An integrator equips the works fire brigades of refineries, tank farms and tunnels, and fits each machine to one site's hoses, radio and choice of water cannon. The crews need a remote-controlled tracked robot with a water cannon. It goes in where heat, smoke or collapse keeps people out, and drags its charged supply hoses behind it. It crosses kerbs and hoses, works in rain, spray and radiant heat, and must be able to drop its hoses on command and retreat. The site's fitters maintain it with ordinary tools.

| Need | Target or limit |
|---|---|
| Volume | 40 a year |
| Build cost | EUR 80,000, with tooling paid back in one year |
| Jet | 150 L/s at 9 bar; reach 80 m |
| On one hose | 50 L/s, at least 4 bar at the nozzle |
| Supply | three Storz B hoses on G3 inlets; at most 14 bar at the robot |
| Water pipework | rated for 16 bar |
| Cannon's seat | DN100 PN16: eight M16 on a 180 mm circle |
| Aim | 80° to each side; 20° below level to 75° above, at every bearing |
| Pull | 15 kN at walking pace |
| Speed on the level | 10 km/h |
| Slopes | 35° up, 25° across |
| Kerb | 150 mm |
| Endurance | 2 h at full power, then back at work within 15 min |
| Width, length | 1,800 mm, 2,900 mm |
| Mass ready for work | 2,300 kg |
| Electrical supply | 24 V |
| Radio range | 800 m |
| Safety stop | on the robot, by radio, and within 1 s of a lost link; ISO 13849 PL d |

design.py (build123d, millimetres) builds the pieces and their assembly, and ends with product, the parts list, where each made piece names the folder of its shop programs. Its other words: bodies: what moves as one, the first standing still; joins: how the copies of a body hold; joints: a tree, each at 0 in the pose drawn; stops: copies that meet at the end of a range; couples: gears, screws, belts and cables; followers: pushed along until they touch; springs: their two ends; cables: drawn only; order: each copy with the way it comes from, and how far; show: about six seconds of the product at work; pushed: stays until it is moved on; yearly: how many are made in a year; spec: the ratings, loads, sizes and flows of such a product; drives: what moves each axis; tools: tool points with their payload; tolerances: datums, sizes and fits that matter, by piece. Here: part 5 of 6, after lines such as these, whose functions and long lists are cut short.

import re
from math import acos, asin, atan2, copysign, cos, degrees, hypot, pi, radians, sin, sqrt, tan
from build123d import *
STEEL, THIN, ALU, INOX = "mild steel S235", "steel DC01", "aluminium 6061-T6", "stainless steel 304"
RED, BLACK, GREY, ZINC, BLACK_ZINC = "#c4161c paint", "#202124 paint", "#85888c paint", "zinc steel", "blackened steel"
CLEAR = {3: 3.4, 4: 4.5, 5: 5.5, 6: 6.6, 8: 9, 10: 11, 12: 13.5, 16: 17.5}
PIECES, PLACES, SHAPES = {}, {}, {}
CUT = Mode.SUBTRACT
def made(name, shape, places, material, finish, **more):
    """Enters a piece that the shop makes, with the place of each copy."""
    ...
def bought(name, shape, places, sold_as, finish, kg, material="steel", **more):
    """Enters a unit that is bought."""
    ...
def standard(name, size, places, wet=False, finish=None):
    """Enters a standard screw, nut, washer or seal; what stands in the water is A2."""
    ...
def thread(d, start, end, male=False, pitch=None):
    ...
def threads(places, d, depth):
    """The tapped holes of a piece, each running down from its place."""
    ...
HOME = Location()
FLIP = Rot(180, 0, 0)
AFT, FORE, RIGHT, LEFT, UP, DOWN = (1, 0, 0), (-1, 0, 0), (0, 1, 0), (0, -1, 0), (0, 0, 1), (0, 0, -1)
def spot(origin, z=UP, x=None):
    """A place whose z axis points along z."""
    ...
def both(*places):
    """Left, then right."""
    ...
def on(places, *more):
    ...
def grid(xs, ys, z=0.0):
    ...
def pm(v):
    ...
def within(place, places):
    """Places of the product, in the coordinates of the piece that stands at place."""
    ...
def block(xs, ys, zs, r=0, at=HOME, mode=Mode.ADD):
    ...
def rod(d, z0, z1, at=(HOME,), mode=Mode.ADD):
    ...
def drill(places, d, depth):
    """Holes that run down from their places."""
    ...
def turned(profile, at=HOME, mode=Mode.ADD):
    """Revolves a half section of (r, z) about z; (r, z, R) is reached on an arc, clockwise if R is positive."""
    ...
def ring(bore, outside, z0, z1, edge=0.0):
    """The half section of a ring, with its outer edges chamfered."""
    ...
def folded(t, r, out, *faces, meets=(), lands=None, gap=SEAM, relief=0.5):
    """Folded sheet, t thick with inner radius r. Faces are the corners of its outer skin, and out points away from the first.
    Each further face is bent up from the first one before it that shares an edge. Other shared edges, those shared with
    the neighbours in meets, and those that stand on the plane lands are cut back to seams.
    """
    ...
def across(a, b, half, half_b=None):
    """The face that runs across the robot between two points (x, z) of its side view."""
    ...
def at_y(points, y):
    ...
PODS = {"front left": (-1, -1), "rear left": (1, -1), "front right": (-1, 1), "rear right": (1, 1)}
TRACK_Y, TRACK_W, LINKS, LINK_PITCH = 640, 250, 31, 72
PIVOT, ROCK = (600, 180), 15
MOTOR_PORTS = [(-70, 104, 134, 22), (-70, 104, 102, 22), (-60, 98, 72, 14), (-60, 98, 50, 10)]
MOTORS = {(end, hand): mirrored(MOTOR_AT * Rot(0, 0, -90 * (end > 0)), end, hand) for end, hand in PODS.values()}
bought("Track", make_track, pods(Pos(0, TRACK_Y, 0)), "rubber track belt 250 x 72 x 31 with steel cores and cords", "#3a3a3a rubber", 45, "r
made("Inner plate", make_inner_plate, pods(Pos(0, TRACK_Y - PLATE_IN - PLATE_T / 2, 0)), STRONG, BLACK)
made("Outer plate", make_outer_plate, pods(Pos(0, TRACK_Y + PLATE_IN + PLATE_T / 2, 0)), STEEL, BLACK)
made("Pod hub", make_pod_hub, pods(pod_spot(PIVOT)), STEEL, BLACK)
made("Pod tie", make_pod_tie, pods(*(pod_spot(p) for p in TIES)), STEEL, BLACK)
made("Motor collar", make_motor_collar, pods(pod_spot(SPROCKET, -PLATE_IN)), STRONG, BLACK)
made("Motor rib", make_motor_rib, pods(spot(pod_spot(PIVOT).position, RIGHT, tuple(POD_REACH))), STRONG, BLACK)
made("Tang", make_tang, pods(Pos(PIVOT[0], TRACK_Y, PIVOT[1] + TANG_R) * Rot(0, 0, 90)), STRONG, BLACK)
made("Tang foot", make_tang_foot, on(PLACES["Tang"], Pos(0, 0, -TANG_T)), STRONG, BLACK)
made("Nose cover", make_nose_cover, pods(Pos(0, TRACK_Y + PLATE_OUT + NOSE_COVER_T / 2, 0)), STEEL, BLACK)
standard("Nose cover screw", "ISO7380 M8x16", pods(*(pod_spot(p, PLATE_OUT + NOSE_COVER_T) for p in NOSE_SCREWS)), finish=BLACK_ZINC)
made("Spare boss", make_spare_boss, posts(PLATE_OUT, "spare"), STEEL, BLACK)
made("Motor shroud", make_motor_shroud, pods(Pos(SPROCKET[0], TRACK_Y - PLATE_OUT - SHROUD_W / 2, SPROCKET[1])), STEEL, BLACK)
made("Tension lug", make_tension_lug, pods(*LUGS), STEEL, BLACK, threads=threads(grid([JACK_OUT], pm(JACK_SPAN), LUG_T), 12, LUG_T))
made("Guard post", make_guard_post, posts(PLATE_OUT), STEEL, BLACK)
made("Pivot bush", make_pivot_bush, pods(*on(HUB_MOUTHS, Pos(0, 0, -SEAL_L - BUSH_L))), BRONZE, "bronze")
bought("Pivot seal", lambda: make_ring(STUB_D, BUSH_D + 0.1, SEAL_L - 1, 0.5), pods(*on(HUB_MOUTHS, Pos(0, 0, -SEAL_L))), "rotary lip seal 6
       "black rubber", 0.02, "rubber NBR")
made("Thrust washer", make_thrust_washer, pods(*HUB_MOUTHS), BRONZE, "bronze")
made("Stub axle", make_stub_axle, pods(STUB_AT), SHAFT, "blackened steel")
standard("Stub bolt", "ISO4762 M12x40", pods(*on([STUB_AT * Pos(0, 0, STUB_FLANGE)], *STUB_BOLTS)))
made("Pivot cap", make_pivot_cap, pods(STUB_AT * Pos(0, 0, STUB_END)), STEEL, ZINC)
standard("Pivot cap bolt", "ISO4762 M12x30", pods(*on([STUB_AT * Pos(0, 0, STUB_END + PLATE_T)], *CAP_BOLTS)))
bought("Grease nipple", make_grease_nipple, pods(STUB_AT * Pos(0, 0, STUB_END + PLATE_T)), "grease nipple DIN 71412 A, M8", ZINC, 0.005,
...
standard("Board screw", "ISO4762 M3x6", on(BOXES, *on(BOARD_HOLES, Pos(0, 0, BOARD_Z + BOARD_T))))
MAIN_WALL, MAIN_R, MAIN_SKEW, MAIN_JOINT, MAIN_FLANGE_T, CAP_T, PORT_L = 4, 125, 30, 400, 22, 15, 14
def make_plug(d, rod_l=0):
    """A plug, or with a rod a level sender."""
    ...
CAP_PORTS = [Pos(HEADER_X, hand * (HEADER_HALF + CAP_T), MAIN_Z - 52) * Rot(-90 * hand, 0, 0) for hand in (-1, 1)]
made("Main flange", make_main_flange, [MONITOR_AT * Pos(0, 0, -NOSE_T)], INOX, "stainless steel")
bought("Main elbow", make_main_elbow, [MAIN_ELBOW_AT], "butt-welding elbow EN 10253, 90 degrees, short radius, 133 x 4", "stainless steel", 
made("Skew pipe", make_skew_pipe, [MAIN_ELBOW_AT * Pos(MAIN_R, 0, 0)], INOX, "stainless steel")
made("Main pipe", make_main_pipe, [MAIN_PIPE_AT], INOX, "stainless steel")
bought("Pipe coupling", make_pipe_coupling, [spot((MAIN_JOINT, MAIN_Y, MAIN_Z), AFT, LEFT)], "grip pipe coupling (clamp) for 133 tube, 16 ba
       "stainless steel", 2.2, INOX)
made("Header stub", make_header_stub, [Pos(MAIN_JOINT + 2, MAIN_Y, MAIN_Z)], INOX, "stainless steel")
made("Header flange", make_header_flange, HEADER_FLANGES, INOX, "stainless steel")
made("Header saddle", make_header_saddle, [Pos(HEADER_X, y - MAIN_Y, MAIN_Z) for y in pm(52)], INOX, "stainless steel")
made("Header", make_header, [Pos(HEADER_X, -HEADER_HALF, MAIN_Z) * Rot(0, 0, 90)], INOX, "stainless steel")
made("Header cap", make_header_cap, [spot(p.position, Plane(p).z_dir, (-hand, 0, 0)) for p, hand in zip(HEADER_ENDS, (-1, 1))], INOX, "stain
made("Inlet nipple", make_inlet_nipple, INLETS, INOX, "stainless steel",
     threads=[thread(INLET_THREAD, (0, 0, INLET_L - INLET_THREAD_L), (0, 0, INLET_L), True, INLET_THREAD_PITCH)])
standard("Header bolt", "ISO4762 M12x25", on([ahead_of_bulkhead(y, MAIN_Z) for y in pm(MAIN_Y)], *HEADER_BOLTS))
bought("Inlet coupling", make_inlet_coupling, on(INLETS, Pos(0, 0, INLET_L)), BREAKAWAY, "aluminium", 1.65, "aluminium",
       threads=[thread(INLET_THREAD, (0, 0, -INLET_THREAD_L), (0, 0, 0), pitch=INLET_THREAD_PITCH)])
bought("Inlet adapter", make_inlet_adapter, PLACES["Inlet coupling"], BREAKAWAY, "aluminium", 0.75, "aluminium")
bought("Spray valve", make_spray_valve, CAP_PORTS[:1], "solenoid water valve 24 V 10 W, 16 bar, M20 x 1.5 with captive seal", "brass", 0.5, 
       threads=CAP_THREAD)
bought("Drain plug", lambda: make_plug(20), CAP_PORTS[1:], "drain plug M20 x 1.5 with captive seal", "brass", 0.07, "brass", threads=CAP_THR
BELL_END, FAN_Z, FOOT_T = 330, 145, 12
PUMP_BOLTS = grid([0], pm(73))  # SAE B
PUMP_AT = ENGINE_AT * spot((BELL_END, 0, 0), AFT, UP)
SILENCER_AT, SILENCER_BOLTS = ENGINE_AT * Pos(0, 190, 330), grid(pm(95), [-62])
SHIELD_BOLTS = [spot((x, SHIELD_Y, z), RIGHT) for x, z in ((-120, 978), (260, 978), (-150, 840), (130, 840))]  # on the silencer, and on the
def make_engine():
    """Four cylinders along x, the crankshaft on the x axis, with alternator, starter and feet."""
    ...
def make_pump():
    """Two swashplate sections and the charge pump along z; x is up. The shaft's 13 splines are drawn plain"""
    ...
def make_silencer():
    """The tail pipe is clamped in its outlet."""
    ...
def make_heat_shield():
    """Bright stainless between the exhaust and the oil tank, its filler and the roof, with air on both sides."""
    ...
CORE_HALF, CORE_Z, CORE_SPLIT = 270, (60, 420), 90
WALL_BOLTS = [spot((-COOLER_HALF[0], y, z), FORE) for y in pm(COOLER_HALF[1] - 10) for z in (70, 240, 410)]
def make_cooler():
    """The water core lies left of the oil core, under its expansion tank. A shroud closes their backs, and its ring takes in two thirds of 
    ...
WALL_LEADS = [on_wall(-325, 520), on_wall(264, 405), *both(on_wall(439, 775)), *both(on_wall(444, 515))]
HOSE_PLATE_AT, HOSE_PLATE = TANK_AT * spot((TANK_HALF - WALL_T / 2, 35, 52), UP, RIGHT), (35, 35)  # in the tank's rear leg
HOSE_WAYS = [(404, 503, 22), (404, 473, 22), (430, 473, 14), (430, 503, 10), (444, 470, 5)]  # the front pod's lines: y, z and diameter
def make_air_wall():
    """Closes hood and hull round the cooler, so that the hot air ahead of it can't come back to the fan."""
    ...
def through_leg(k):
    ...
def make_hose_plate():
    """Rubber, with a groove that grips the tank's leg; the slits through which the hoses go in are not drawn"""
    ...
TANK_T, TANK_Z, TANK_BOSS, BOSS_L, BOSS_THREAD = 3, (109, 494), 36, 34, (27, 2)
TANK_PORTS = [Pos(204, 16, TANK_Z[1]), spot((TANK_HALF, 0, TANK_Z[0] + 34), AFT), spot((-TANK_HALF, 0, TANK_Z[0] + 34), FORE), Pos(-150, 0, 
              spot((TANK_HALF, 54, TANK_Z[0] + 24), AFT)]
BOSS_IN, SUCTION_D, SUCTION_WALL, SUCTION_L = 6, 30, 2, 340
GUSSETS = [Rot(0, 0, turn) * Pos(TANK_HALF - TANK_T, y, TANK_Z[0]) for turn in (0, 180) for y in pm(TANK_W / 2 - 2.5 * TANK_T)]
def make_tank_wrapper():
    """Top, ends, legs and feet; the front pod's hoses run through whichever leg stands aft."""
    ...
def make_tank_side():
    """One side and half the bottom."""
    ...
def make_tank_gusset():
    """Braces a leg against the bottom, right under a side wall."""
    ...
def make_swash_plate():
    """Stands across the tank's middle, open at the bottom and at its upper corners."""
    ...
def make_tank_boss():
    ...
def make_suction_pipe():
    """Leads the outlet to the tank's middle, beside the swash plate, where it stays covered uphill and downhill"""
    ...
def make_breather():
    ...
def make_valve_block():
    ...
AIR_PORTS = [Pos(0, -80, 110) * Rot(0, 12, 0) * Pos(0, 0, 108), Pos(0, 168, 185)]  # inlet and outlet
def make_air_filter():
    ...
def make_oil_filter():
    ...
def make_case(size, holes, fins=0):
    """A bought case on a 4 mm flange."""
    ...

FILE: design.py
CONTACTOR_HIGH, POST_FUSE, LUG_THICK = 56, (30, 62, 26), 2


def make_contactor():
    with BuildPart() as part:
        block(pm(21), pm(34), (0, 4), 12)
        turned(ring(0, 41, 4, CONTACTOR_HIGH))
        drill(on(CONTACTOR_HOLES, Pos(0, 0, 4)), CLEAR[5], 4)
    return part.part


def make_post_fuse():
    """Its clamp grips the battery's post; the lead leaves from a stud beside it."""
    x, y, z = POST_FUSE
    with BuildPart() as part:
        block(pm(x / 2), (-x / 2, y - x / 2), (-16, z - 16), 6)
        rod(18, -16, 0, mode=CUT)
    return part.part


def make_earth_lug():
    with BuildPart() as part:
        block((-20, 9), pm(9), (0, LUG_THICK), 6)
        rod(12, 16, 36, [spot((0, 0, 6.5), FORE)])
        rod(CLEAR[8], 0, LUG_THICK, mode=CUT)
    return part.part


FUSE_BOX, RADIO, SMALL_CASE = (140, 106, 64), (150, 106, 44), (90, 64, 54)
BATTERY, TRAY_T, TRAY_HALF, CLAMP_T = (175, 242, 190), 6, 290, 4
BATTERIES = [Pos(BULKHEAD_X + TRAY_T + 0.1 + BATTERY[0] / 2, y, TRAY_AT.position.Z + TRAY_T) for y in pm(BATTERY[1] / 2 + 3.1)]
CLAMP_BOLTS = [Pos(BATTERIES[0].position.X, y, BATTERIES[0].position.Z) for y in (0, *pm(BATTERY[1] + 6.2))]


def terminal(k):
    """The batteries' posts, from left to right."""
    return BATTERIES[k // 2] * Pos(BATTERY[0] / 2 - 22, pm(BATTERY[1] / 2 - 26)[k % 2], BATTERY[2] - 2)


def make_battery_tray():
    """x is up and z aft, as on the bulkhead."""
    deep = BATTERY[0] + 2 * TRAY_T + 0.2
    with BuildPart() as part:
        folded(TRAY_T, TRAY_T, FORE, across((0, 0), (0, deep), TRAY_HALF), across((0, 0), (242, 0), TRAY_HALF), across((0, deep), (44, deep), TRAY_HALF), gap=0)
        drill(on(TRAY_HOLES, Pos(0, 0, TRAY_T)), CLEAR[8], TRAY_T)
        drill(within(TRAY_AT, CLAMP_BOLTS), 6, TRAY_T)
    return part.part


def make_battery():
    x, y, z = BATTERY
    with BuildPart() as part:
        block(pm(x / 2), pm(y / 2), (0, z - 20), 6)
        chamfer(part.faces().sort_by(Axis.Z)[0].edges(), TRAY_T)
        block((-x / 2, x / 2 - 44), pm(y / 2), (z - 20, z), 6)
        rod(18, z - 20, z - 2, grid([x / 2 - 22], pm(y / 2 - 26)))
    return part.part


def make_battery_clamp():
    with BuildPart() as part:
        block(pm(18), pm(TRAY_HALF), (0, CLAMP_T), 6)
        drill([Pos(0, p.position.Y, CLAMP_T) for p in CLAMP_BOLTS], CLEAR[6], CLAMP_T)
    return part.part


TANKS = [Pos(0, -2 * TANK_AT.position.Y, 0) * TANK_AT * Rot(0, 0, 180), TANK_AT]
MOUNT_THREADS = [thread(12, (0, 0, 0), (0, 0, -HULL_T), True), thread(12, (0, 0, MOUNT_HIGH), (0, 0, MOUNT_HIGH - 18))]
bought("Engine mount", lambda: make_rubber_mount(60, MOUNT_HIGH, 12, True), both(*ENGINE_MOUNTS),
       "fail-safe rubber-metal engine mount 60 x 56, snubbed at 3 each way, M12 stud and thread",
       "black rubber", 0.4, "rubber NR", threads=MOUNT_THREADS)
bought("Engine", make_engine, [ENGINE_AT],
       "diesel engine, 4 cylinders, 3.3 L, 46.3 kW at 2200 rpm, with 24 V starter, 45 A alternator, pusher fan and SAE 4 pump drive", "#5a6068 paint", 265, "cast iron",
       threads=threads(within(ENGINE_AT, on([PUMP_AT], *PUMP_BOLTS)), 12, 24) + threads(within(ENGINE_AT, on([SILENCER_AT], *SILENCER_BOLTS)), 10, 20)
       + threads(within(ENGINE_AT, SHIELD_BOLTS[2:]), 8, 14))
standard("Engine bolt", "ISO4017 M12x25", both(*on(ENGINE_MOUNTS, Pos(0, 0, MOUNT_HIGH + FOOT_T))))
bought("Pump", make_pump, [PUMP_AT], "tandem piston pump 2 x 40 cm3, 250 bar, with reliefs at 280, 24 V proportional control and a 14 cm3 charge pump, SAE B",
       "#2c4a78 paint", 58, "cast iron")
standard("Pump bolt", "ISO4017 M12x35", on([PUMP_AT * Pos(0, 0, 14)], *PUMP_BOLTS))
bought("Silencer", make_silencer, [SILENCER_AT], "lagged exhaust silencer with spark arrester, and a band clamp on its outlet", "stainless steel", 9, INOX,
       threads=threads(within(SILENCER_AT, SHIELD_BOLTS[:2]), 8, 14))
standard("Silencer bolt", "ISO4017 M10x25", on([SILENCER_AT * Pos(0, 0, 10)], *SILENCER_BOLTS))
made("Heat shield", make_heat_shield, [HOME], INOX, "stainless steel")
standard("Shield bolt", "ISO4017 M8x12", on(SHIELD_BOLTS, Pos(0, 0, SKIN_T)), wet=True)
bought("Cooler", make_cooler, [COOLER_AT], "combined water and oil cooler 45 kW, with expansion tank and fan shroud", BLACK, 26, "aluminium",
       threads=threads(WALL_BOLTS, 6, 14))
made("Air wall", make_air_wall, [HOME], THIN, BLACK)
standard("Wall bolt", "ISO4762 M6x12", on([COOLER_AT], *on(WALL_BOLTS, Pos(0, 0, WALL_T))))
bought("Hose plate", make_hose_plate, both(HOSE_PLATE_AT), "slit rubber entry plate 70 x 70, pierced for 5 lines", "black rubber", 0.035, "rubber NBR")
grommets("Wall grommet", on(WALL_LEADS, Pos(0, 0, WALL_T / 2)), WIDE_HOLE, 8, WALL_T)
made("Tank wrapper", make_tank_wrapper, TANKS, STEEL, GREY)
made("Tank side", make_tank_side, on(TANKS, HOME, Rot(0, 0, 180)), STEEL, GREY)
made("Tank boss", make_tank_boss, on(TANKS, *on(TANK_PORTS, Pos(0, 0, -BOSS_IN))), STEEL, GREY)
made("Tank gusset", make_tank_gusset, on(TANKS, *GUSSETS), STEEL, GREY)
made("Swash plate", make_swash_plate, TANKS, STEEL, "steel")
made("Suction pipe", make_suction_pipe, on(TANKS, TANK_PORTS[1] * Pos(0, 0, -BOSS_IN) * FLIP), STEEL, "steel")
BOSS_FACES = on(TANK_PORTS, Pos(0, 0, BOSS_L - BOSS_IN))
PLUG_THREAD = [thread(BOSS_THREAD[0], (0, 0, 0), (0, 0, -PORT_L), True, BOSS_THREAD[1])]
bought("Breather", make_breather, [TANK_AT * BOSS_FACES[0]], "all-steel filler breather cap M27 x 2", ZINC, 0.2, threads=PLUG_THREAD)
bought("Level sender", lambda: make_plug(BOSS_THREAD[0], 380), on(TANKS, BOSS_FACES[3]), "capacitive level sender 24 V, CAN, 380 long, M27 x 2 with captive seal",
       "aluminium", 0.25, "aluminium", threads=PLUG_THREAD)
bought("Tank plug", lambda: make_plug(BOSS_THREAD[0]), on(TANKS, BOSS_FACES[4]), "drain plug M27 x 2 with captive seal", ZINC, 0.13, threads=PLUG_THREAD)
bought("Valve block", make_valve_block, both(VALVE_AT), "flow divider block with brake valve and bypass valve for the fast range, 24 V 2 x 20 W", ZINC, 13)
standard("Floor bolt", "ISO4017 M8x16", on([COOLER_AT * Pos(0, 0, 6)], *COOLER_HOLES))
standard("Tank bolt", "ISO4017 M8x12", on(TANKS, *on(TANK_HOLES, Pos(0, 0, TANK_T))))
standard("Valve bolt", "ISO4762 M8x20", both(*on([VALVE_AT * Pos(0, 0, 10)], *VALVE_HOLES)))
bought("Air filter", make_air_filter, [AIR_FILTER_AT], "engine air filter 4 m3/min with brackets", "black plastic", 3.2, "PP")
bought("Oil filter", make_oil_filter, [OIL_FILTER_AT], "hydraulic suction filter 10 um with clogging switch", "#d8d8d0 paint", 2.4)
standard("Filter bolt", "ISO4017 M8x16", on([AIR_FILTER_AT * Pos(0, 0, 6)], *AIR_FILTER_HOLES) + on([OIL_FILTER_AT * Pos(0, 0, 6)], *SMALL_HOLES))
made("Battery tray", make_battery_tray, [TRAY_AT], STEEL, BLACK, threads=threads(within(TRAY_AT, CLAMP_BOLTS), 6, TRAY_T))
standard("Tray bolt", "ISO4017 M8x16", on([TRAY_AT * Pos(0, 0, TRAY_T)], *TRAY_HOLES))
bought("Battery", make_battery, BATTERIES, "sealed AGM starter battery 12 V 60 Ah, L2", "#303034 plastic", 18, "PP")
made("Battery clamp", make_battery_clamp, [CLAMP_BOLTS[0] * Pos(0, 0, BATTERY[2])], STEEL, ZINC)
standard("Clamp rod", "ROD M6x210", on(CLAMP_BOLTS, Pos(0, 0, 210 - TRAY_T)))
standard("Clamp nut", "ISO4032 M6", on(CLAMP_BOLTS, Pos(0, 0, BATTERY[2] + CLAMP_T)))
bought("Fuse box", lambda: make_case(FUSE_BOX, UNIT_HOLES), [FUSES_AT],
       "sealed fuse and relay box, 24 V, a 60 A main fuse and 12 more, with the start, lamp and valve relays", "black plastic", 1.1, "PA6")
bought("Radio", lambda: make_case(RADIO, UNIT_HOLES, fins=7), [RADIO_AT], "mesh radio and video encoder, CAN, 24 V 25 W, 1000 m", "aluminium", 1.3, "aluminium")
bought("Stop receiver", lambda: make_case(SMALL_CASE, SMALL_HOLES), [RECEIVER_AT],
       "radio emergency stop receiver, PL d, 24 V 3 W, 1000 m, with two safety contacts that open on command or 0.5 s after the link is lost", "#d86a20 plastic",
       0.5, "PA6")
bought("Gas detector", lambda: make_case(SMALL_CASE, SMALL_HOLES), [GAS_AT], "splash-proof multi-gas detector, CAN, 24 V 3 W", "#d8b020 plastic", 0.6, "ABS")
bought("Safety relay", lambda: make_case(SMALL_CASE, SMALL_HOLES), [RELAY_AT],
       "sealed two-channel safety relay, PL d, 24 V 3 W, with cross-fault detection and a feedback loop for two contactors", "#d8b020 plastic", 0.35, "PA6")
bought("Stop contactor", make_contactor, CONTACTORS, "sealed DC contactor 100 A, making 500 A, with a mirror contact and a suppressed 24 V 6 W coil", "black plastic",
       0.19, "PA6")
standard("Case screw", "ISO4762 M5x12", on(on([FUSES_AT, RADIO_AT], *UNIT_HOLES) + on([RELAY_AT, RECEIVER_AT, GAS_AT], *SMALL_HOLES) + on(CONTACTORS, *CONTACTOR_HOLES),
                                           Pos(0, 0, 4)))
bought("Battery fuse", make_post_fuse, [terminal(0)], "battery post clamp with a 250 A slow fuse, under an insulating cap", "#c4161c plastic", 0.14, "brass")
bought("Earth lug", make_earth_lug, [EARTH_AT], "tinned tubular cable lug 25 mm2, M8", "zinc steel", 0.02, "copper")  # on a masked, bare spot
standard("Earth bolt", "ISO4017 M8x12", [EARTH_AT * Pos(0, 0, LUG_THICK)])


# The looms are tied to frame and hoses every 200, and each hose has a crimped end or a band; ties, bands and most ends are not drawn

def cable(d, *route, finish="black rubber"):
    """From one place to another, through points and along places; a body's name stands before what that body carries."""
    body, bodies, stops = "frame", [], []
    for item in route:
        if isinstance(item, str):
            body = item
        else:
            bodies.append(body)
            stops.append(item)
    points = [stop.position if isinstance(stop, Location) else Vector(stop) for stop in stops]
    ways = [Plane(stop).z_dir if isinstance(stop, Location) else (points[k] - points[k - 1]).normalized() + (points[k + 1] - points[k]).normalized()
            for k, stop in enumerate(stops)]
    ways[-1] *= -1
    return {"d": d, "finish": finish, "through": [[b, [round(v, 1) for v in p], [round(v, 3) for v in w.normalized()]]
        for b, p, w in zip(bodies, points, ways)]}


def both_sides(*cables):
    """The right side's cables, and their mirror images."""
    def left(body, point, direction):
        return [body.replace("right", "left"), *([x, -y, z] for x, y, z in (point, direction))]
    return [*cables, *({**one, "through": [left(*stop) for stop in one["through"]]} for one in cables)]


def port(unit, point, direction):
    """Where a line leaves a unit, in the unit's coordinates."""
    return unit * spot(point, direction)


def under(place, depth=0):
    """A lead that leaves a fitting's foot through the sheet."""
    return place * Pos(0, 0, -depth) * FLIP


def plug(box, k):
    return BOXES[box] * box_lead(box, k)[0]


def entry(box, k):
    return BOXES[box] * box_lead(box, k)[1]


def outlet(unit, end, k, half):
    """The k-th gland in the upper (1) or lower (-1) end of a case on the bulkhead."""
    return port(unit, (end * half, 36 - 18 * (k % 5), 16 + 18 * (k // 5)), (end, 0, 0))


def fuse(end, k):
    return outlet(FUSES_AT, end, k, FUSE_BOX[0] / 2)


def radio(k):
    return outlet(RADIO_AT, 1, k, RADIO[0] / 2)


def contactor(k, x, y):
    return port(CONTACTORS[k], (x, y, CONTACTOR_HIGH), UP)


def motor_line(end, k):
    """A right pod's hose end, or, after the last of them, its speed pickup."""
    if k == len(MOTOR_PORTS):
        return MOTORS[end, 1] * Rot(0, 0, -145) * spot((86, 0, 85), AFT)
    x, high, inboard, _ = MOTOR_PORTS[k]
    return port(MOTORS[end, 1], (x, -high, inboard), FORE)


def valve_line(end, k):
    """The front pod's lines enter the valve block's front, the rear pod's its top."""
    if end < 0:
        return spot((VALVE_AT.position.X - 44, *HOSE_WAYS[k][:2]), FORE)
    return port(VALVE_AT, (-24, (-8, 26, 52, -36, -52)[k], 96), UP)


def motor_lead(k):
    """Through a terminal box's gland to its motor."""
    return [MOTOR_ENDS[k] * MOTOR_LEAD * Pos(0, 0, TERMINAL_HIGH + 6) * FLIP, MOTOR_ENDS[k] * MOTOR_LEAD]


# The monitor's feed lies in the drum as a loose coil, which opens and closes with the slew.
FEED_IN, FEED_OUT = MONITOR_AT * FEED_WAY * Pos(0, 0, -NOSE_T - MAIN_FLANGE_T), MONITOR_AT * port(DRUM_MOUTH, (0, 0, -1.5), (0, 0, 1))
FEED_COIL = [MONITOR_AT * Rot(0, 0, 60 * k) * spot((88, 0, 42 + 1.6 * k), RIGHT) for k in range(-1, 24)]
VALVES, POWER = both(VALVE_AT), "red rubber"
# Each pod has two pressure hoses, a case drain, a brake hose and the speed pickup's lead, in a textile sleeve that is not drawn
# The pressure hoses are DN12 SAE 100R19, 280 bar, which may bend to 90; over the pod's whole rock they keep 120 and more.
POD_HOSES = [d for _, _, d in HOSE_WAYS]
# The rear lines stand as an arch, whose crown rises and falls with the pod.
REAR_ARCH = [
    [(888, 429, 385), (917, 432, 467), (935, 433, 553), (922, 432, 640), (874, 426, 712), (797, 416, 750), (711, 406, 744), (639, 398, 695), (597, 393, 619)],
    [(877, 451, 387), (893, 437, 473), (911, 441, 561), (904, 450, 649), (859, 454, 725), (781, 452, 766), (694, 445, 758), (626, 436, 703), (591, 429, 621)],
    [(873, 476, 376), (869, 444, 460), (883, 433, 548), (882, 444, 637), (845, 464, 716), (771, 477, 765), (683, 479, 761), (614, 470, 706), (586, 458, 622)],
    [(870, 492, 373), (855, 450, 449), (870, 415, 529), (881, 391, 613), (854, 370, 694), (787, 355, 747), (700, 348, 750), (627, 351, 700), (591, 359, 620)],
    [(869, 466, 374), (845, 441, 466), (862, 413, 560), (863, 380, 653), (814, 348, 731), (723, 328, 758), (635, 327, 717), (590, 339, 630)]]
# The front lines pass through the outrigger and hang behind it in a bight, (x, z), which still has 30 to spare with the pod's nose right down.
FRONT_RUN = [[(-790, 424, 349), (-655, 410, 366)], [(-790, 450, 333), (-655, 419, 335)], [(-790, 477, 330), (-655, 442, 335)],
             [(-790, 488, 346), (-655, 441, 365)], [(-790, 464, 311), (-655, 446, 319)]]
FRONT_BIGHT = [(-655, 351), (-520, 336), (-400, 291), (-275, 271), (-150, 297), (-43, 364), (57, 444), (174, 488), (300, 493), (430, 488)]


def bight(k):
    """The points of one line, which keeps the place in the bundle that it has in the hose plate."""
    y, z, _ = HOSE_WAYS[k]
    middle = [Vector(p) for p in at_y(FRONT_BIGHT, y)]
    return [b + (c - a).normalized().cross(Vector(RIGHT)) * (z - HOSE_PLATE_AT.position.Z) for a, b, c in zip(middle, middle[1:], middle[2:])]


POD_LINES = both_sides(
    *(cable(d, "rear right pod", motor_line(1, k), REAR_ARCH[k][0], "frame", *REAR_ARCH[k][1:], valve_line(1, k)) for k, d in enumerate(POD_HOSES)),
    *(cable(d, "front right pod", motor_line(-1, k), FRONT_RUN[k][0], "frame", FRONT_RUN[k][1], *bight(k), through_leg(k), valve_line(-1, k))
      for k, d in enumerate(POD_HOSES)))
HOSES = [
    cable(AIR_HOSE[1], AIR_FILTER_AT * AIR_PORTS[1], (255, -125, 855), port(ENGINE_AT, (190, -137, 312), AFT)),  # clean air
    cable(AIR_HOSE[1], under(INTAKE_AT, CUFF_L - INTAKE_RUN[0]), (218, -296, 968), (298, -219, 924), (409, -175, 917),
          AIR_FILTER_AT * AIR_PORTS[0]),  # raw air
    cable(FUEL_HOSE[1], under(FILLERS[0], FILLER_DEEP), port(TANKS[0] * TANK_PORTS[0], (0, 0, 28), UP)),  # fuel filler
    cable(COOLANT_HOSE[1], under(FILLERS[1], FILLER_DEEP), (-388, 298, 912), (-390, 225, 905),
          port(COOLER_AT, (14, CORE_SPLIT - 10, 468), RIGHT)),  # coolant filler, to the expansion tank
    cable(32, port(COOLER_AT, (38, -170, 438), AFT), port(ENGINE_AT, (-240, -70, 320), FORE)),  # coolant
    cable(32, port(COOLER_AT, (38, -150, 42), AFT), port(ENGINE_AT, (-288, -100, -54), FORE)),
    cable(26, port(PUMP_AT, (-20, -84, 220), LEFT), port(VALVES[1], (-25, -65, 45), LEFT)),  # right drive circuit
    cable(26, port(PUMP_AT, (-20, -84, 270), LEFT), port(VALVES[1], (20, -65, 45), LEFT)),
    cable(26, port(PUMP_AT, (-20, 84, 90), RIGHT), port(VALVES[0], (-25, 65, 45), RIGHT)),  # left drive circuit
    cable(26, port(PUMP_AT, (-20, 84, 140), RIGHT), port(VALVES[0], (20, 65, 45), RIGHT)),
    cable(30, port(TANKS[1] * TANK_PORTS[1], (0, 0, 28), UP), (535, 390, 605), (630, 350, 740), port(OIL_FILTER_AT, (0, 30, 62), RIGHT)),  # suction, DN19
    cable(30, port(OIL_FILTER_AT, (0, -30, 62), LEFT), (680, 80, 745), (675, 20, 670), port(PUMP_AT, (46, 0, 350), AFT)),
    cable(10, port(PUMP_AT, (-10, -42, 350), LEFT), port(VALVES[1], (30, -65, 80), LEFT)),  # charge pressure for the brakes
    cable(10, port(PUMP_AT, (-10, 42, 350), RIGHT), port(VALVES[0], (30, 65, 80), RIGHT)),
    cable(14, port(VALVES[1], (-10, -65, 80), LEFT), port(PUMP_AT, (20, -84, 245), LEFT)),  # case drains
    cable(14, port(VALVES[0], (-10, 65, 80), RIGHT), port(PUMP_AT, (20, 84, 245), RIGHT)),
    cable(22, port(PUMP_AT, (-20, -84, 115), LEFT), (305, 215, 475), (210, 235, 435), port(COOLER_AT, (38, 200, 42), AFT)),  # return through the cooler
    cable(22, port(COOLER_AT, (38, 240, 438), AFT), (-318, 260, 834), (-330, 297, 758), (-385, 327, 695), (-397, 364, 619),
          port(TANKS[1] * TANK_PORTS[2], (0, 0, 28), UP)),
    cable(10, port(TANKS[0] * TANK_PORTS[1], (0, 0, 28), UP), (-375, -340, 595), port(ENGINE_AT, (-200, -200, 110), LEFT)),  # fuel
    cable(8, port(ENGINE_AT, (-50, -200, 160), LEFT), (40, -262, 640), (160, -274, 620), (500, -320, 595), port(TANKS[0] * TANK_PORTS[2], (0, 0, 28), UP)),  # leak-off
    cable(12, port(CAP_PORTS[0], (0, 0, 56), UP), (880, -400, 315), (825, -365, 400), (650, -335, 545), (575, -330, 555), (465, -295, 645), (195, -290, 915),
          (145, -285, 1060), (120, -265, 1080), (30, -215, 1055), under(SPRAY_AT, 14)),  # self-spray
]
LOOM = [
    cable(10, port(terminal(1), (0, 0, 0), (0, 1, 1)), port(terminal(2), (0, 0, 0), (0, -1, 1))),  # battery link
    cable(12, port(terminal(0), (0, 32, POST_FUSE[2] - 16), UP), (935, -215, 760), port(ISOLATOR_AT, (12, 0, -22), DOWN), finish=POWER),  # plus to the isolator
    cable(12, terminal(3), (695, 95, 725), port(ENGINE_AT, (BELL_END, 90, 100), AFT)),  # minus to the engine
    cable(10, port(terminal(3), (0, 4, 0), (0, 1, 1)), (895, 285, 705), (835, 308, 748), (778, 296, 762), port(EARTH_AT, (-36, 0, 6.5), FORE)),  # earth strap to the hull
    cable(12, port(ISOLATOR_AT, (-12, -8, -22), DOWN), (845, -145, 745), (820, -95, 720), (480, 20, 705), (250, 265, 605),
          port(ENGINE_AT, (160, 202, 84), RIGHT), finish=POWER),  # starter
    cable(8, port(ENGINE_AT, (-150, 215, 170), AFT), port(ENGINE_AT, (90, 176, 84), FORE), finish=POWER),  # alternator
    cable(8, port(ISOLATOR_AT, (-12, 8, -22), DOWN), (910, -250, 900), fuse(1, 12), finish=POWER),  # fuse box, plus
    cable(8, port(terminal(3), (-4, 0, 0), (-1, 0, 2)), fuse(-1, 14)),  # and minus
    cable(7, plug(0, 4), entry(0, 4), (815, -130, 705), (795, -65, 705), (715, 65, 705), (620, 200, 690), (610, 340, 640),
          port(VALVES[1], (22, -34, 158), UP)),  # brake and bypass valves, speed pickups
    cable(8, plug(0, 0), entry(0, 0), (815, -210, 690), (835, -135, 685), (840, -50, 690), fuse(-1, 10)),  # vehicle board, supply and CAN
    cable(7, plug(0, 1), entry(0, 1), (945, -185, 650), (830, -105, 695), (810, -30, 720), fuse(-1, 5)),  # relay coils
    cable(7, plug(0, 2), entry(0, 2), (710, -55, 695), (635, -15, 690), port(PUMP_AT, (112, 0, 260), AFT)),  # pump solenoids

    cable(6, port(PUMP_AT, (100, 0, 210), DOWN), port(PUMP_AT, (100, 0, 150), UP)),
    cable(7, plug(0, 3), entry(0, 3), (740, -335, 640), port(VALVES[0], (22, 34, 158), UP)),
    cable(9, fuse(-1, 1), (470, -20, 670), (265, -240, 640), port(ENGINE_AT, (-100, -200, 150), LEFT)),  # governor, stop solenoid and engine sensors
    cable(5, fuse(-1, 3), port(ENGINE_AT, (200, 176, 110), UP)),  # start solenoid
    cable(5, fuse(-1, 4), (605, 175, 755), port(OIL_FILTER_AT, (0, 0, 108), UP)),  # clogging switch
    cable(7, fuse(-1, 13), (872, -80, 722), (895, -255, 690), (915, -312, 600), (925, -315, 465), (1005, -280, 390), port(PLACES["Inlet coupling"][0], (-68, 20, 25), RIGHT)),  # hose release
    cable(7, port(PLACES["Inlet coupling"][0], (-68, -20, 25), LEFT), port(PLACES["Inlet coupling"][1], (-68, 20, 25), RIGHT)),
    cable(7, port(PLACES["Inlet coupling"][1], (-68, -20, 25), LEFT), port(PLACES["Inlet coupling"][2], (-68, 20, 25), RIGHT)),
    cable(5, fuse(-1, 11), (880, -80, 740), (905, -265, 705), (925, -330, 590), (930, -335, 460), (985, -340, 370), port(CAP_PORTS[0], (62, 0, 30), AFT)),  # spray valve
    cable(7, port(FUSES_AT, (0, -53, 24), LEFT), port(RADIO_AT, (0, 53, 24), RIGHT)),  # radio
    cable(6, fuse(1, 0), (765, -310, 915), under(SWITCHES_AT * STOP_AT, 38)),  # stop button
    cable(6, fuse(1, 5), under(SWITCHES_AT * KEY_AT, 38)),  # key switch
    cable(7, fuse(1, 1), (780, -55, 950), under(SWITCHES_AT * DISPLAY_AT, 20)),  # display
    cable(7, fuse(1, 4), (760, 120, 975), port(RELAY_AT, (45, 12, 30), AFT)),  # safety relay: supply, both channels, coils and feedback
    cable(7, port(FUSES_AT, (50, -53, 50), LEFT), (830, 200, 925), port(RECEIVER_AT, (-20, 32, 36), RIGHT)),  # stop receiver, supply and contacts
    cable(8, port(FUSES_AT, (34, -53, 50), LEFT), (835, 200, 880), port(GAS_AT, (25, 32, 36), RIGHT)),  # gas detector
    cable(6, port(FUSES_AT, (-56, -53, 50), LEFT), (850, 130, 745), contactor(0, 0, 9), finish=POWER),  # drives' rail, through both contactors and back
    cable(6, contactor(0, 0, -9), (845, 222, 722), contactor(1, 0, 9), finish=POWER),
    cable(6, contactor(1, 0, -9), (865, 200, 765), port(FUSES_AT, (-40, -53, 50), LEFT), finish=POWER),
    cable(5, port(FUSES_AT, (-24, -53, 50), LEFT), (845, 140, 770), contactor(0, 14, 0)),  # their coils and mirror contacts
    cable(5, port(FUSES_AT, (-8, -53, 50), LEFT), (850, 190, 790), contactor(1, 14, 0)),
    cable(5, fuse(1, 7), (750, 30, 1010), (430, 330, 1010), (20, 350, 1020), port(PLACES["Level sender"][1], (0, 0, 20), UP)),  # level senders
    cable(5, fuse(1, 7), (750, -40, 1010), (480, -300, 1020), port(PLACES["Level sender"][0], (0, 0, 20), UP)),
    cable(5, fuse(1, 10), (785, -415, 935), under(PLACES["Beacon"][0])),  # beacons
    cable(5, fuse(1, 14), (850, 60, 1000), (900, 340, 1040), under(PLACES["Beacon"][1])),
    cable(5, fuse(1, 11), (805, -185, 1050), under(TAIL_LAMPS[0])),  # tail lamps
    cable(5, fuse(1, 13), (840, 220, 1090), under(TAIL_LAMPS[1])),
    cable(5, fuse(1, 2), (755, -5, 970), (660, -150, 1000), (460, -380, 965), (230, -450, 950), (-200, -455, 950), (-345, -450, 915), (-395, -440, 800),
          WALL_LEADS[2] * FLIP, under(STROBES[0])),  # strobes
    cable(5, fuse(1, 3), (765, 25, 960), (420, 330, 945), (60, 335, 945), (-130, 340, 945), (-240, 455, 945), (-345, 455, 910), (-395, 440, 800),
          WALL_LEADS[3] * FLIP, under(STROBES[1])),
    cable(5, fuse(1, 6), (755, -25, 970), (600, -110, 995), (455, -265, 945), (330, -270, 860), (125, -272, 800), (-300, -290, 660), (-385, -365, 625),
          (-415, -435, 540), WALL_LEADS[4] * FLIP, (-585, -425, 510), under(PLACES["Nose lamp"][0])),  # nose lamps
    cable(5, fuse(1, 8), (705, 80, 995), (435, 280, 860), (415, 285, 805), (70, 290, 770), (-305, 290, 620), (-365, 365, 540), (-410, 432, 518),
          WALL_LEADS[5] * FLIP, (-585, 425, 510), under(PLACES["Nose lamp"][1])),
    cable(5, radio(5), under(AERIALS[0])),  # aerials
    cable(5, port(RECEIVER_AT, (45, -12, 30), AFT), under(AERIALS[1])),
    cable(5, radio(7), (950, 45, 1140), under(REAR_CAMERA)),  # cameras, supply and video
    cable(8, radio(1), (755, 100, 995), (575, -20, 1110), (400, -170, 1100), (90, -150, 1045), CAMERA_LEAD, roof(45, -85) * Pos(0, 0, 42) * Rot(-90, 0, 0),
          CAMERA_AT * CAMERA_PLUG),
    cable(6, radio(3), (740, 205, 985), (570, 190, 965), (470, 265, 870), (340, 280, 755), (70, 285, 620), (-190, 275, 545), (-290, 255, 470),
          WALL_LEADS[1] * FLIP, (-735, 110, 425), under(NOSE_CAMERA)),
]
MONITOR_LEADS = [
    cable(8, fuse(-1, 2), (525, -20, 690), (295, -210, 655), (-135, -275, 660), (-330, -300, 590), WALL_LEADS[0] * FLIP, (-565, -225, 475), (-650, -140, 465), FEED_IN,
          FEED_IN * Pos(0, 0, 40), *FEED_COIL[:12], "slew", *FEED_COIL[12:], FEED_OUT, (-585, -20, 665), (-595, -40, 735), entry(1, 0) * FLIP, plug(1, 0)),  # supply and CAN
    cable(7, "slew", plug(1, 1), entry(1, 1), (-615, -10, 745), (-625, 55, 720), (-700, 150, 745), (-800, 175, 725), *motor_lead(0)),  # slew motor and encoder
    cable(7, "slew", plug(1, 2), entry(1, 2), (-610, 30, 755), (-610, -30, 745), (-680, -100, 745), *motor_lead(1)),  # pitch motor and encoder
    cable(6, "slew", plug(1, 3), entry(1, 3), (-620, 20, 755), (-660, 75, 740), (-715, 140, 755), (-850, 135, 815), "pitch", (-930, 85, 790), (-955, 0, 810),
          (-1010, -30, 875), (-1025, -80, 930), (-985, -60, 1015), port(JET_AT, (ACTUATOR_V + 8, -10, 256), DOWN)),  # nozzle actuator
    cable(5, "slew", plug(1, 4), entry(1, 4), (-625, 25, 760), (-665, 90, 750), (-715, 140, 770), (-810, 150, 830), "pitch", (-905, 115, 930),
          (-1005, 95, 1025), (-1055, 55, 1065), under(PLACES["Nozzle lamp"][0])),  # nozzle lamps
    cable(5, "slew", plug(1, 5), entry(1, 5), (-595, 65, 760), (-660, 90, 765), (-725, 135, 760), (-765, 130, 890), "pitch", (-890, 105, 945),
          (-945, -10, 1010), (-1015, -90, 1045), (-1055, -60, 1060), under(PLACES["Nozzle lamp"][1])),
]


# ---------------------------------------------------------------- assembly

def copies(name):
    piece = SHAPES[name]()
    return [place * piece for place in PLACES[name]]


if __name__ == "__main__":
    assembly = Compound(children=[
        *copies("Track"),  # Track
        *copies("Inner plate"),  # Inner plate
        *copies("Outer plate"),  # Outer plate
        *copies("Pod hub"),  # Pod hub
        *copies("Pod tie"),  # Pod tie
        *copies("Motor collar"),  # Motor collar
        *copies("Motor rib"),  # Motor rib
        *copies("Tang"),  # Tang
        *copies("Tang foot"),  # Tang foot
        *copies("Nose cover"),  # Nose cover
        *copies("Nose cover screw"),  # Nose cover screw
        *copies("Spare boss"),  # Spare boss
        *copies("Motor shroud"),  # Motor shroud
        *copies("Tension lug"),  # Tension lug
        *copies("Guard post"),  # Guard post
        *copies("Pivot bush"),  # Pivot bush
        *copies("Pivot seal"),  # Pivot seal
        *copies("Thrust washer"),  # Thrust washer
        *copies("Stub axle"),  # Stub axle
        *copies("Stub bolt"),  # Stub bolt
        *copies("Pivot cap"),  # Pivot cap
        *copies("Pivot cap bolt"),  # Pivot cap bolt
        *copies("Grease nipple"),  # Grease nipple
        *copies("Wheel motor A"),  # Wheel motor A
        *copies("Wheel motor B"),  # Wheel motor B
        *copies("Pressure hose end"),  # Pressure hose end
        *copies("Drain hose end"),  # Drain hose end
        *copies("Brake hose end"),  # Brake hose end
        *copies("Motor hub"),  # Motor hub
        *copies("Motor bolt"),  # Motor bolt
        *copies("Sprocket"),  # Sprocket
        *copies("Sprocket bolt"),  # Sprocket bolt
        *copies("Idler hub"),  # Idler hub
        *copies("Idler disc"),  # Idler disc
        *copies("Road wheel"),  # Road wheel
        *copies("Axle"),  # Axle
        *copies("Wheel bearing inner"),  # Wheel bearing inner
        *copies("Wheel bearing outer"),  # Wheel bearing outer
        *copies("Axle spacer"),  # Axle spacer
        *copies("Axle washer"),  # Axle washer
        *copies("Axle bolt"),  # Axle bolt
        *copies("Idler slide"),  # Idler slide
        *copies("Slide pad"),  # Slide pad
        *copies("Idler bolt"),  # Idler bolt
        *copies("Jack screw"),  # Jack screw
        *copies("Jack nut"),  # Jack nut
        *copies("Front left guard"),  # Front left guard
        *copies("Rear left guard"),  # Rear left guard
        *copies("Front right guard"),  # Front right guard
        *copies("Rear right guard"),  # Rear right guard
        *copies("Guard washer"),  # Guard washer
        *copies("Guard bolt"),  # Guard bolt
        *copies("Hull tub"),  # Hull tub
        *copies("Nose side"),  # Nose side
        *copies("Side block"),  # Side block
        *copies("Side block screw"),  # Side block screw
        *copies("Nose deck"),  # Nose deck
        *copies("Chin plate"),  # Chin plate
        *copies("Nose rib"),  # Nose rib
        *copies("Cross member"),  # Cross member
        *copies("Member bolt"),  # Member bolt
        *copies("Pedestal"),  # Pedestal
        *copies("Bulkhead"),  # Bulkhead
        *copies("Outrigger web"),  # Outrigger web
        *copies("Outrigger cheek"),  # Outrigger cheek
        *copies("Front outrigger cheek"),  # Front outrigger cheek
        *copies("Outrigger trim"),  # Outrigger trim
        *copies("Floor trim"),  # Floor trim
        *copies("Bulkhead trim"),  # Bulkhead trim
        *copies("Tow eye"),  # Tow eye
        *copies("Buffer"),  # Buffer
        *copies("Shackle"),  # Shackle
        *copies("Shackle pin"),  # Shackle pin
        *copies("Front post"),  # Front post
        *copies("Cowl rail"),  # Cowl rail
        *copies("Roof rail"),  # Roof rail
        *copies("Ridge rail"),  # Ridge rail
        *copies("Top rail"),  # Top rail
        *copies("Rear post"),  # Rear post
        *copies("Rear strut"),  # Rear strut
        *copies("Sill"),  # Sill
        *copies("Cross tube"),  # Cross tube
        *copies("Roof bow"),  # Roof bow
        *copies("Wall strip"),  # Wall strip
        *copies("Sill bolt"),  # Sill bolt
        *copies("Rivet nut"),  # Rivet nut
        *copies("Left side panel"),  # Left side panel
        *copies("Right side panel"),  # Right side panel
        *copies("Left cheek"),  # Left cheek
        *copies("Right cheek"),  # Right cheek
        *copies("Left cheek tab"),  # Left cheek tab
        *copies("Right cheek tab"),  # Right cheek tab
        *copies("Left scoop"),  # Left scoop
        *copies("Right scoop"),  # Right scoop
        *copies("Left raised field"),  # Left raised field
        *copies("Right raised field"),  # Right raised field
        *copies("Left side cover"),  # Left side cover
        *copies("Right side cover"),  # Right side cover
        *copies("Left brow"),  # Left brow
        *copies("Right brow"),  # Right brow
        *copies("Left quarter"),  # Left quarter
        *copies("Right quarter"),  # Right quarter
        *copies("Cover bracket"),  # Cover bracket
        *copies("Switch well"),  # Switch well
        *copies("Switch plate"),  # Switch plate
        *copies("Cowl"),  # Cowl
        *copies("Cowl strip"),  # Cowl strip
        *copies("Strip nut"),  # Strip nut
        *copies("Strip screw"),  # Strip screw
        *copies("Front panel"),  # Front panel
        *copies("Grille"),  # Grille
        *copies("Rear door"),  # Rear door
        *copies("Roof"),  # Roof
        *copies("Roof doubler"),  # Roof doubler
        *copies("Roof hatch"),  # Roof hatch
        *copies("Rear cover"),  # Rear cover
        *copies("Tail cover"),  # Tail cover
        *copies("Intake neck"),  # Intake neck
        *copies("Tail pipe"),  # Tail pipe
        *copies("Pipe flange"),  # Pipe flange
        *copies("Panel washer"),  # Panel washer
        *copies("Panel screw"),  # Panel screw
        *copies("Cheek screw"),  # Cheek screw
        *copies("Cheek nut"),  # Cheek nut
        *copies("Roof screw"),  # Roof screw
        *copies("Cover screw"),  # Cover screw
        *copies("Cover nut"),  # Cover nut
        *copies("Grille nut"),  # Grille nut
        *copies("Grille screw"),  # Grille screw
        *copies("Door nut"),  # Door nut
        *copies("Door screw"),  # Door screw
        *copies("Hatch nut"),  # Hatch nut
        *copies("Hatch screw"),  # Hatch screw
        *copies("Switch plate nut"),  # Switch plate nut
        *copies("Switch plate screw"),  # Switch plate screw
        *copies("Nose lamp"),  # Nose lamp
        *copies("Nose lamp screw"),  # Nose lamp screw
        *copies("Nose lamp lens"),  # Nose lamp lens
        *copies("Tail lamp"),  # Tail lamp
        *copies("Tail lamp screw"),  # Tail lamp screw
        *copies("Tail lamp lens"),  # Tail lamp lens
        *copies("Strobe"),  # Strobe
        *copies("Strobe screw"),  # Strobe screw
        *copies("Beacon"),  # Beacon
        *copies("Beacon screw"),  # Beacon screw
        *copies("Nose camera"),  # Nose camera
        *copies("Nose camera screw"),  # Nose camera screw
        *copies("Rear camera"),  # Rear camera
        *copies("Rear camera screw"),  # Rear camera screw
        *copies("Aerial"),  # Aerial
        *copies("Aerial screw"),  # Aerial screw
        *copies("Fuel filler"),  # Fuel filler
        *copies("Fuel filler screw"),  # Fuel filler screw
        *copies("Coolant filler"),  # Coolant filler
        *copies("Coolant filler screw"),  # Coolant filler screw
        *copies("Spray head"),  # Spray head
        *copies("Spray head screw"),  # Spray head screw
        *copies("Dome base"),  # Dome base
        *copies("Dome base screw"),  # Dome base screw
        *copies("Dome yoke"),  # Dome yoke
        *copies("Dome ball"),  # Dome ball
        *copies("Sheet grommet"),  # Sheet grommet
        *copies("Roof grommet"),  # Roof grommet
        *copies("Precleaner"),  # Precleaner
        *copies("Hose band"),  # Hose band
        *copies("Intake cuff"),  # Intake cuff
        *copies("Display"),  # Display
        *copies("Display screw"),  # Display screw
        *copies("Isolator"),  # Isolator
        *copies("Isolator screw"),  # Isolator screw
        *copies("Stop button"),  # Stop button
        *copies("Key switch"),  # Key switch
        *copies("Switch nut"),  # Switch nut
        *copies("Riser"),  # Riser
        *copies("Monitor bolt"),  # Monitor bolt
        *copies("Slew bearing inner"),  # Slew bearing inner
        *copies("Slew bearing outer"),  # Slew bearing outer
        *copies("Turret sleeve"),  # Turret sleeve
        *copies("Cable drum"),  # Cable drum
        *copies("Drum lid"),  # Drum lid
        *copies("Drum screw"),  # Drum screw
        *copies("Lock nut"),  # Lock nut
        *copies("Key"),  # Key
        *copies("Slew wheel"),  # Slew wheel
        *copies("Stop pin"),  # Stop pin
        *copies("Slew case"),  # Slew case
        *copies("Slew worm"),  # Slew worm
        *copies("Pitch worm"),  # Pitch worm
        *copies("Worm bearing inner"),  # Worm bearing inner
        *copies("Worm bearing outer"),  # Worm bearing outer
        *copies("Worm cap"),  # Worm cap
        *copies("Worm shim"),  # Worm shim
        *copies("Worm seal"),  # Worm seal
        *copies("Case seal"),  # Case seal
        *copies("Worm cap screw"),  # Worm cap screw
        *copies("Hand knob"),  # Hand knob
        *copies("Knob pin"),  # Knob pin
        *copies("Gearmotor"),  # Gearmotor
        *copies("Gearmotor shaft"),  # Gearmotor shaft
        *copies("Gearmotor screw"),  # Gearmotor screw
        *copies("Motor cover"),  # Motor cover
        *copies("Motor cover seal"),  # Motor cover seal
        *copies("Motor cover screw"),  # Motor cover screw
        *copies("Terminal box"),  # Terminal box
        *copies("Terminal box screw"),  # Terminal box screw
        *copies("Elbow"),  # Elbow
        *copies("Seal liner"),  # Seal liner
        *copies("Turret bolt"),  # Turret bolt
        *copies("Spigot seal"),  # Spigot seal
        *copies("Ball"),  # Ball
        *copies("Neck screw"),  # Neck screw
        *copies("Ball segment"),  # Ball segment
        *copies("Segment bush"),  # Segment bush
        *copies("Ball seal"),  # Ball seal
        *copies("Outlet cap"),  # Outlet cap
        *copies("Outlet screw"),  # Outlet screw
        *copies("Segment seal"),  # Segment seal
        *copies("Drive trunnion"),  # Drive trunnion
        *copies("Free trunnion"),  # Free trunnion
        *copies("Trunnion screw"),  # Trunnion screw
        *copies("Trunnion dowel"),  # Trunnion dowel
        *copies("Trunnion bush"),  # Trunnion bush
        *copies("Pitch case"),  # Pitch case
        *copies("Trunnion arm"),  # Trunnion arm
        *copies("Arm dowel"),  # Arm dowel
        *copies("Arm screw"),  # Arm screw
        *copies("Pitch wheel"),  # Pitch wheel
        *copies("Pitch cover"),  # Pitch cover
        *copies("Pitch cover seal"),  # Pitch cover seal
        *copies("Monitor nipple"),  # Monitor nipple
        *copies("Pitch cover screw"),  # Pitch cover screw
        *copies("Barrel"),  # Barrel
        *copies("Barrel seal"),  # Barrel seal
        *copies("Nozzle seal"),  # Nozzle seal
        *copies("Swivel nut"),  # Swivel nut
        *copies("Nozzle body"),  # Nozzle body
        *copies("Sleeve seal"),  # Sleeve seal
        *copies("Nozzle sleeve"),  # Nozzle sleeve
        *copies("Sleeve screw"),  # Sleeve screw
        *copies("Spider"),  # Spider
        *copies("Stem"),  # Stem
        *copies("Stem bolt"),  # Stem bolt
        *copies("Baffle"),  # Baffle
        *copies("Baffle spring"),  # Baffle spring
        *copies("Stem cap"),  # Stem cap
        *copies("Stem cap screw"),  # Stem cap screw
        *copies("Actuator"),  # Actuator
        *copies("Actuator rod"),  # Actuator rod
        *copies("Actuator screw"),  # Actuator screw
        *copies("Rod screw"),  # Rod screw
        *copies("Lamp bar"),  # Lamp bar
        *copies("Lamp bar screw"),  # Lamp bar screw
        *copies("Nozzle lamp"),  # Nozzle lamp
        *copies("Nozzle lamp screw"),  # Nozzle lamp screw
        *copies("Nozzle lamp lens"),  # Nozzle lamp lens
        *copies("Lamp grommet"),  # Lamp grommet
        *copies("Drum grommet"),  # Drum grommet
        *copies("Box bracket"),  # Box bracket
        *copies("Box frame"),  # Box frame
        *copies("Box vent"),  # Box vent
        *copies("Box cover"),  # Box cover
        *copies("Box gasket"),  # Box gasket
        *copies("Box post"),  # Box post
        *copies("Vehicle lead plate"),  # Vehicle lead plate
        *copies("Monitor lead plate"),  # Monitor lead plate
        *copies("Box nut"),  # Box nut
        *copies("Box washer"),  # Box washer
        *copies("Box screw"),  # Box screw
        *copies("Board spacer"),  # Board spacer
        *copies("Vehicle board"),  # Vehicle board
        *copies("Monitor board"),  # Monitor board
        *copies("Connector 2P"),  # Connector 2P
        *copies("Connector 4P"),  # Connector 4P
        *copies("Connector 5P"),  # Connector 5P
        *copies("Connector 6P"),  # Connector 6P
        *copies("Board screw"),  # Board screw
        *copies("Main flange"),  # Main flange
        *copies("Main elbow"),  # Main elbow
        *copies("Skew pipe"),  # Skew pipe
        *copies("Main pipe"),  # Main pipe
        *copies("Pipe coupling"),  # Pipe coupling
        *copies("Header stub"),  # Header stub
        *copies("Header flange"),  # Header flange
        *copies("Header saddle"),  # Header saddle
        *copies("Header"),  # Header
        *copies("Header cap"),  # Header cap
        *copies("Inlet nipple"),  # Inlet nipple
        *copies("Header bolt"),  # Header bolt
        *copies("Inlet coupling"),  # Inlet coupling
        *copies("Inlet adapter"),  # Inlet adapter
        *copies("Spray valve"),  # Spray valve
        *copies("Drain plug"),  # Drain plug
        *copies("Engine mount"),  # Engine mount
        *copies("Engine"),  # Engine
        *copies("Engine bolt"),  # Engine bolt
        *copies("Pump"),  # Pump
        *copies("Pump bolt"),  # Pump bolt
        *copies("Silencer"),  # Silencer
        *copies("Silencer bolt"),  # Silencer bolt
        *copies("Heat shield"),  # Heat shield
        *copies("Shield bolt"),  # Shield bolt
        *copies("Cooler"),  # Cooler
        *copies("Air wall"),  # Air wall
        *copies("Wall bolt"),  # Wall bolt
        *copies("Hose plate"),  # Hose plate
        *copies("Wall grommet"),  # Wall grommet
        *copies("Tank wrapper"),  # Tank wrapper
        *copies("Tank side"),  # Tank side
        *copies("Tank boss"),  # Tank boss
        *copies("Tank gusset"),  # Tank gusset
        *copies("Swash plate"),  # Swash plate
        *copies("Suction pipe"),  # Suction pipe
        *copies("Breather"),  # Breather
        *copies("Level sender"),  # Level sender
        *copies("Tank plug"),  # Tank plug
        *copies("Valve block"),  # Valve block
        *copies("Floor bolt"),  # Floor bolt
        *copies("Tank bolt"),  # Tank bolt
        *copies("Valve bolt"),  # Valve bolt
        *copies("Air filter"),  # Air filter
        *copies("Oil filter"),  # Oil filter
        *copies("Filter bolt"),  # Filter bolt
        *copies("Battery tray"),  # Battery tray
        *copies("Tray bolt"),  # Tray bolt
        *copies("Battery"),  # Battery
        *copies("Battery clamp"),  # Battery clamp
        *copies("Clamp rod"),  # Clamp rod
        *copies("Clamp nut"),  # Clamp nut
        *copies("Fuse box"),  # Fuse box
        *copies("Radio"),  # Radio
        *copies("Stop receiver"),  # Stop receiver
        *copies("Gas detector"),  # Gas detector
        *copies("Safety relay"),  # Safety relay
        *copies("Stop contactor"),  # Stop contactor
        *copies("Case screw"),  # Case screw
        *copies("Battery fuse"),  # Battery fuse
        *copies("Earth lug"),  # Earth lug
        *copies("Earth bolt"),  # Earth bolt
    ])


# ---------------------------------------------------------------- what moves, what is joined, and in which order

def every(*names, part=(0, 1)):
    """The copies of these pieces; with part = (k, n), the k-th of n equal shares of each."""
    k, n = part
    return [f"{name}-{i + 1}" for name in names for i in range(k * len(PLACES[name]) // n, (k + 1) * len(PLACES[name]) // n)]


def place_of(copy):
    name, _, number = copy.rpartition("-")
    return PLACES[name][int(number) - 1]


def origin(place):
    return [round(v, 3) for v in place.position]


def way(place, along=UP):
    """A direction of a place's own, in the product."""
    return [round(v, 6) + 0.0 for v in (place * Pos(*along)).position - place.position]


def put(copies, travel, along=UP, toward=None, then=()):
    """Steps for copies that come from a direction of their own, or all from one of the product; then leads on out of a closed room."""
    steps = {}
    for copy in copies:
        steps.setdefault(tuple(toward or way(place_of(copy), along)), []).append(copy)
    if then:
        return [{"put": names, "path": [[travel * v for v in direction], *map(list, then)]} for direction, names in steps.items()]
    return [{"put": names, "from": list(direction), "travel": travel} for direction, names in steps.items()]


def singly(copies, travel, along=UP, toward=None):
    return [step for copy in copies for step in put([copy], travel, along, toward)]


def unit(copies, travel, along=UP, toward=None):
    """One step for the parts of a bought unit."""
    return [{"put": copies, "from": list(toward or way(place_of(copies[0]), along)), "travel": travel}]


def group(name, first, *steps, **how):
    """Built aside on its first copy, then put in as one."""
    if "toward" in how:
        how["from"] = list(how.pop("toward"))
    return [{"group": name, "steps": [{"put": [first]}, *(s for some in steps for s in some)]}, {"put": [f"@{name}"], **how}]


def with_seal(host, seal, travel, *steps):
    """A piece that takes its O-ring aside, and is then put in along its own axis."""
    return group(host.lower(), host, *steps, [{"put": [seal], "in_place": "opened"}], toward=way(place_of(host)), travel=travel)


def hinge(name, parent, place, along=UP, **more):
    return {"name": name, "type": "hinge", "on": parent, "moves": name, "at": origin(place), "axis": way(place, along), **more}


def join(how, host, *others):
    return [[host, other, how] for other in others]


# Each pump section gives 84 L/min to its two motors: 230 rpm, 11.9 km/h. At 250 bar the four sprockets pull 18 kN, at a walking pace.
BODIES, JOINTS, JOINS, STOPS, COUPLES, DRIVES, POD_ORDER = {"frame": []}, [], [], [], [], [], []
for k, (name, (end, hand)) in enumerate(PODS.items()):
    def own(*names):
        return every(*names, part=(k, 4))

    out, outward, inward, pod, drive = (0, hand, 0), (end, 0, 0), (-end, 0, 0), f"{name} pod", f"{name} drive"
    motor, shield = every("Wheel motor A", "Wheel motor B")[k], f"{name.capitalize()} guard-1"
    inner, outer, hub, tang, track, sprocket, motor_hub = own("Inner plate", "Outer plate", "Pod hub", "Tang", "Track", "Sprocket", "Motor hub")
    tang_foot, collar, rib, web = own("Tang foot", "Motor collar", "Motor rib", "Outrigger web")
    cheeks = every("Outrigger cheek" if end > 0 else "Front outrigger cheek", part=(k // 2, 2))
    lugs, discs, hose_ends = own("Tension lug"), own("Idler disc"), own("Pressure hose end", "Drain hose end", "Brake hose end")
    BODIES[pod] = [inner, outer, hub, tang, tang_foot, collar, rib, track, motor, shield, *lugs, *hose_ends, *own(
        "Pod tie", "Motor shroud", "Guard post", "Pivot bush", "Pivot seal", "Motor bolt", "Axle", "Wheel bearing inner", "Axle spacer", "Axle washer",
        "Axle bolt", "Nose cover", "Nose cover screw", "Spare boss",
        "Idler slide", "Slide pad", "Idler bolt", "Jack screw", "Jack nut", "Guard washer", "Guard bolt")]
    BODIES[drive] = [sprocket, motor_hub, *own("Sprocket bolt")]
    JOINTS += [hinge(pod, "frame", Pos(end * PIVOT[0], hand * TRACK_Y, PIVOT[1]), RIGHT, range=[-ROCK, ROCK], holds_by="load"),
               hinge(drive, pod, Pos(place_of(sprocket).position), LEFT)]
    STOPS += [{"joint": pod, "at": at, "between": [tang, web]} for at in pm(ROCK)]
    DRIVES.append({"joint": drive, "by": [motor, motor_hub], "rated": 620, "peak": 690, "speed": 1380, "brake": True})
    JOINS += join("weld", inner, hub, tang, tang_foot, collar, rib, lugs[1], *own("Pod tie", "Motor shroud"))  # MAG fillets
    JOINS += join("weld", outer, hub, tang_foot, rib, lugs[0], *own("Pod tie", "Guard post", "Spare boss"))
    JOINS += join("weld", rib, hub, collar) + join("weld", tang, tang_foot)
    JOINS += join("press", hub, *own("Pivot bush", "Pivot seal")) + join("weld", *own("Idler hub"), *discs)
    slides = list(zip(own("Idler slide"), own("Slide pad")))
    JOINS += [[slide, pad, "weld"] for slide, pad in slides]
    wheel_steps = []
    for i, (label, wheel) in enumerate(zip(("idler", "inner road wheel", "outer road wheel"), own("Idler hub", "Road wheel"))):
        rings, races, spacers = (own(piece)[2 * i:2 * i + 2] for piece in ("Wheel bearing inner", "Wheel bearing outer", "Axle spacer"))
        body, axle = f"{name} {label}", own("Axle")[i]
        BODIES[body] = [wheel, *races] + discs * (i == 0)
        JOINTS.append(hinge(body, pod, Pos(place_of(wheel).position), LEFT))
        COUPLES.append({"follows": body, "drive": drive, "between": [wheel if i else discs[0], sprocket], "belt": track})
        JOINS += join("press", wheel, *races)
        wheel_steps += group(body, wheel, put(discs * (i == 0), 40), unit([rings[0], races[0]], 30), put([axle], 170, DOWN), unit([rings[1], races[1]], 50),
                             put(spacers, 30),
                             toward=DOWN if i else inward, travel=150 if i else 260)
    POD_ORDER += put(own("Stub axle"), 40) + put(own("Stub bolt"), 50) + put(own("Thrust washer")[1:], 230, DOWN)
    # The endless track is hooked over the sprocket and lifted over the wheels with the idler drawn back; slides and nose cover follow it.
    POD_ORDER += group(
        pod, inner, put([hub], 150), put([collar], 30), put([rib], 170), put(own("Pod tie"), 30), put([outer], 40, toward=out),
        group(f"{name} tang", tang_foot, put([tang], 20), toward=(0, -hand, 0), travel=170),
        put(own("Motor shroud"), 30, toward=(0, -hand, 0)), put(lugs, 30, AFT), put(own("Guard post", "Spare boss"), 30),
        put(own("Pivot bush"), 70), put(own("Pivot seal"), 20), put(own("Jack screw"), 140), put(own("Jack nut"), 30), wheel_steps,
        put(own("Axle washer"), 40), put(own("Axle bolt"), 45), unit([motor, motor_hub], 230), put(own("Motor bolt"), 140), put(hose_ends, 20),
        [{"put": [sprocket], "path": [[0, 17 * hand, 0], [300 * end, 0, 0]]}], put(own("Sprocket bolt"), 60), [{"put": [track], "in_place": "wound"}],
        *(group(slide.lower(), slide, put([pad], 20), toward=way(place_of(slide)), travel=60) for slide, pad in slides), put(own("Idler bolt"), 70),
        put(own("Nose cover"), 70, toward=out), put(own("Nose cover screw"), 70),
        toward=out, travel=400)
    POD_ORDER += put(own("Thrust washer")[:1], 20) + put(own("Pivot cap"), 20) + put(own("Pivot cap bolt", "Grease nipple"), 40)
    JOINS += join("weld", "Hull tub-1", web, *cheeks) + join("weld", web, *cheeks)

CONNECTORS = every(*(name for name in PIECES if name.startswith("Connector")))
BOARD_PLUGS = {board: [copy for copy in CONNECTORS if place_of(copy) in places] for board, places in zip(every("Vehicle board", "Monitor board"), PLUGS)}
JOINS += [[board, plug, "solder"] for board, plugs in BOARD_PLUGS.items() for plug in plugs]
JET_WAY = way(JET_AT)
WORM_PARTS = ("Worm cap", "Worm cap screw", "Gearmotor", "Gearmotor screw", "Motor cover", "Motor cover screw", "Terminal box", "Terminal box screw",
              "Worm bearing outer", "Worm shim", "Worm seal", "Case seal", "Motor cover seal")
BOX_PARTS = ("Box frame", "Box gasket", "Box cover", "Box post", "Box washer", "Box screw", "Board spacer", "Board screw", "Box vent")
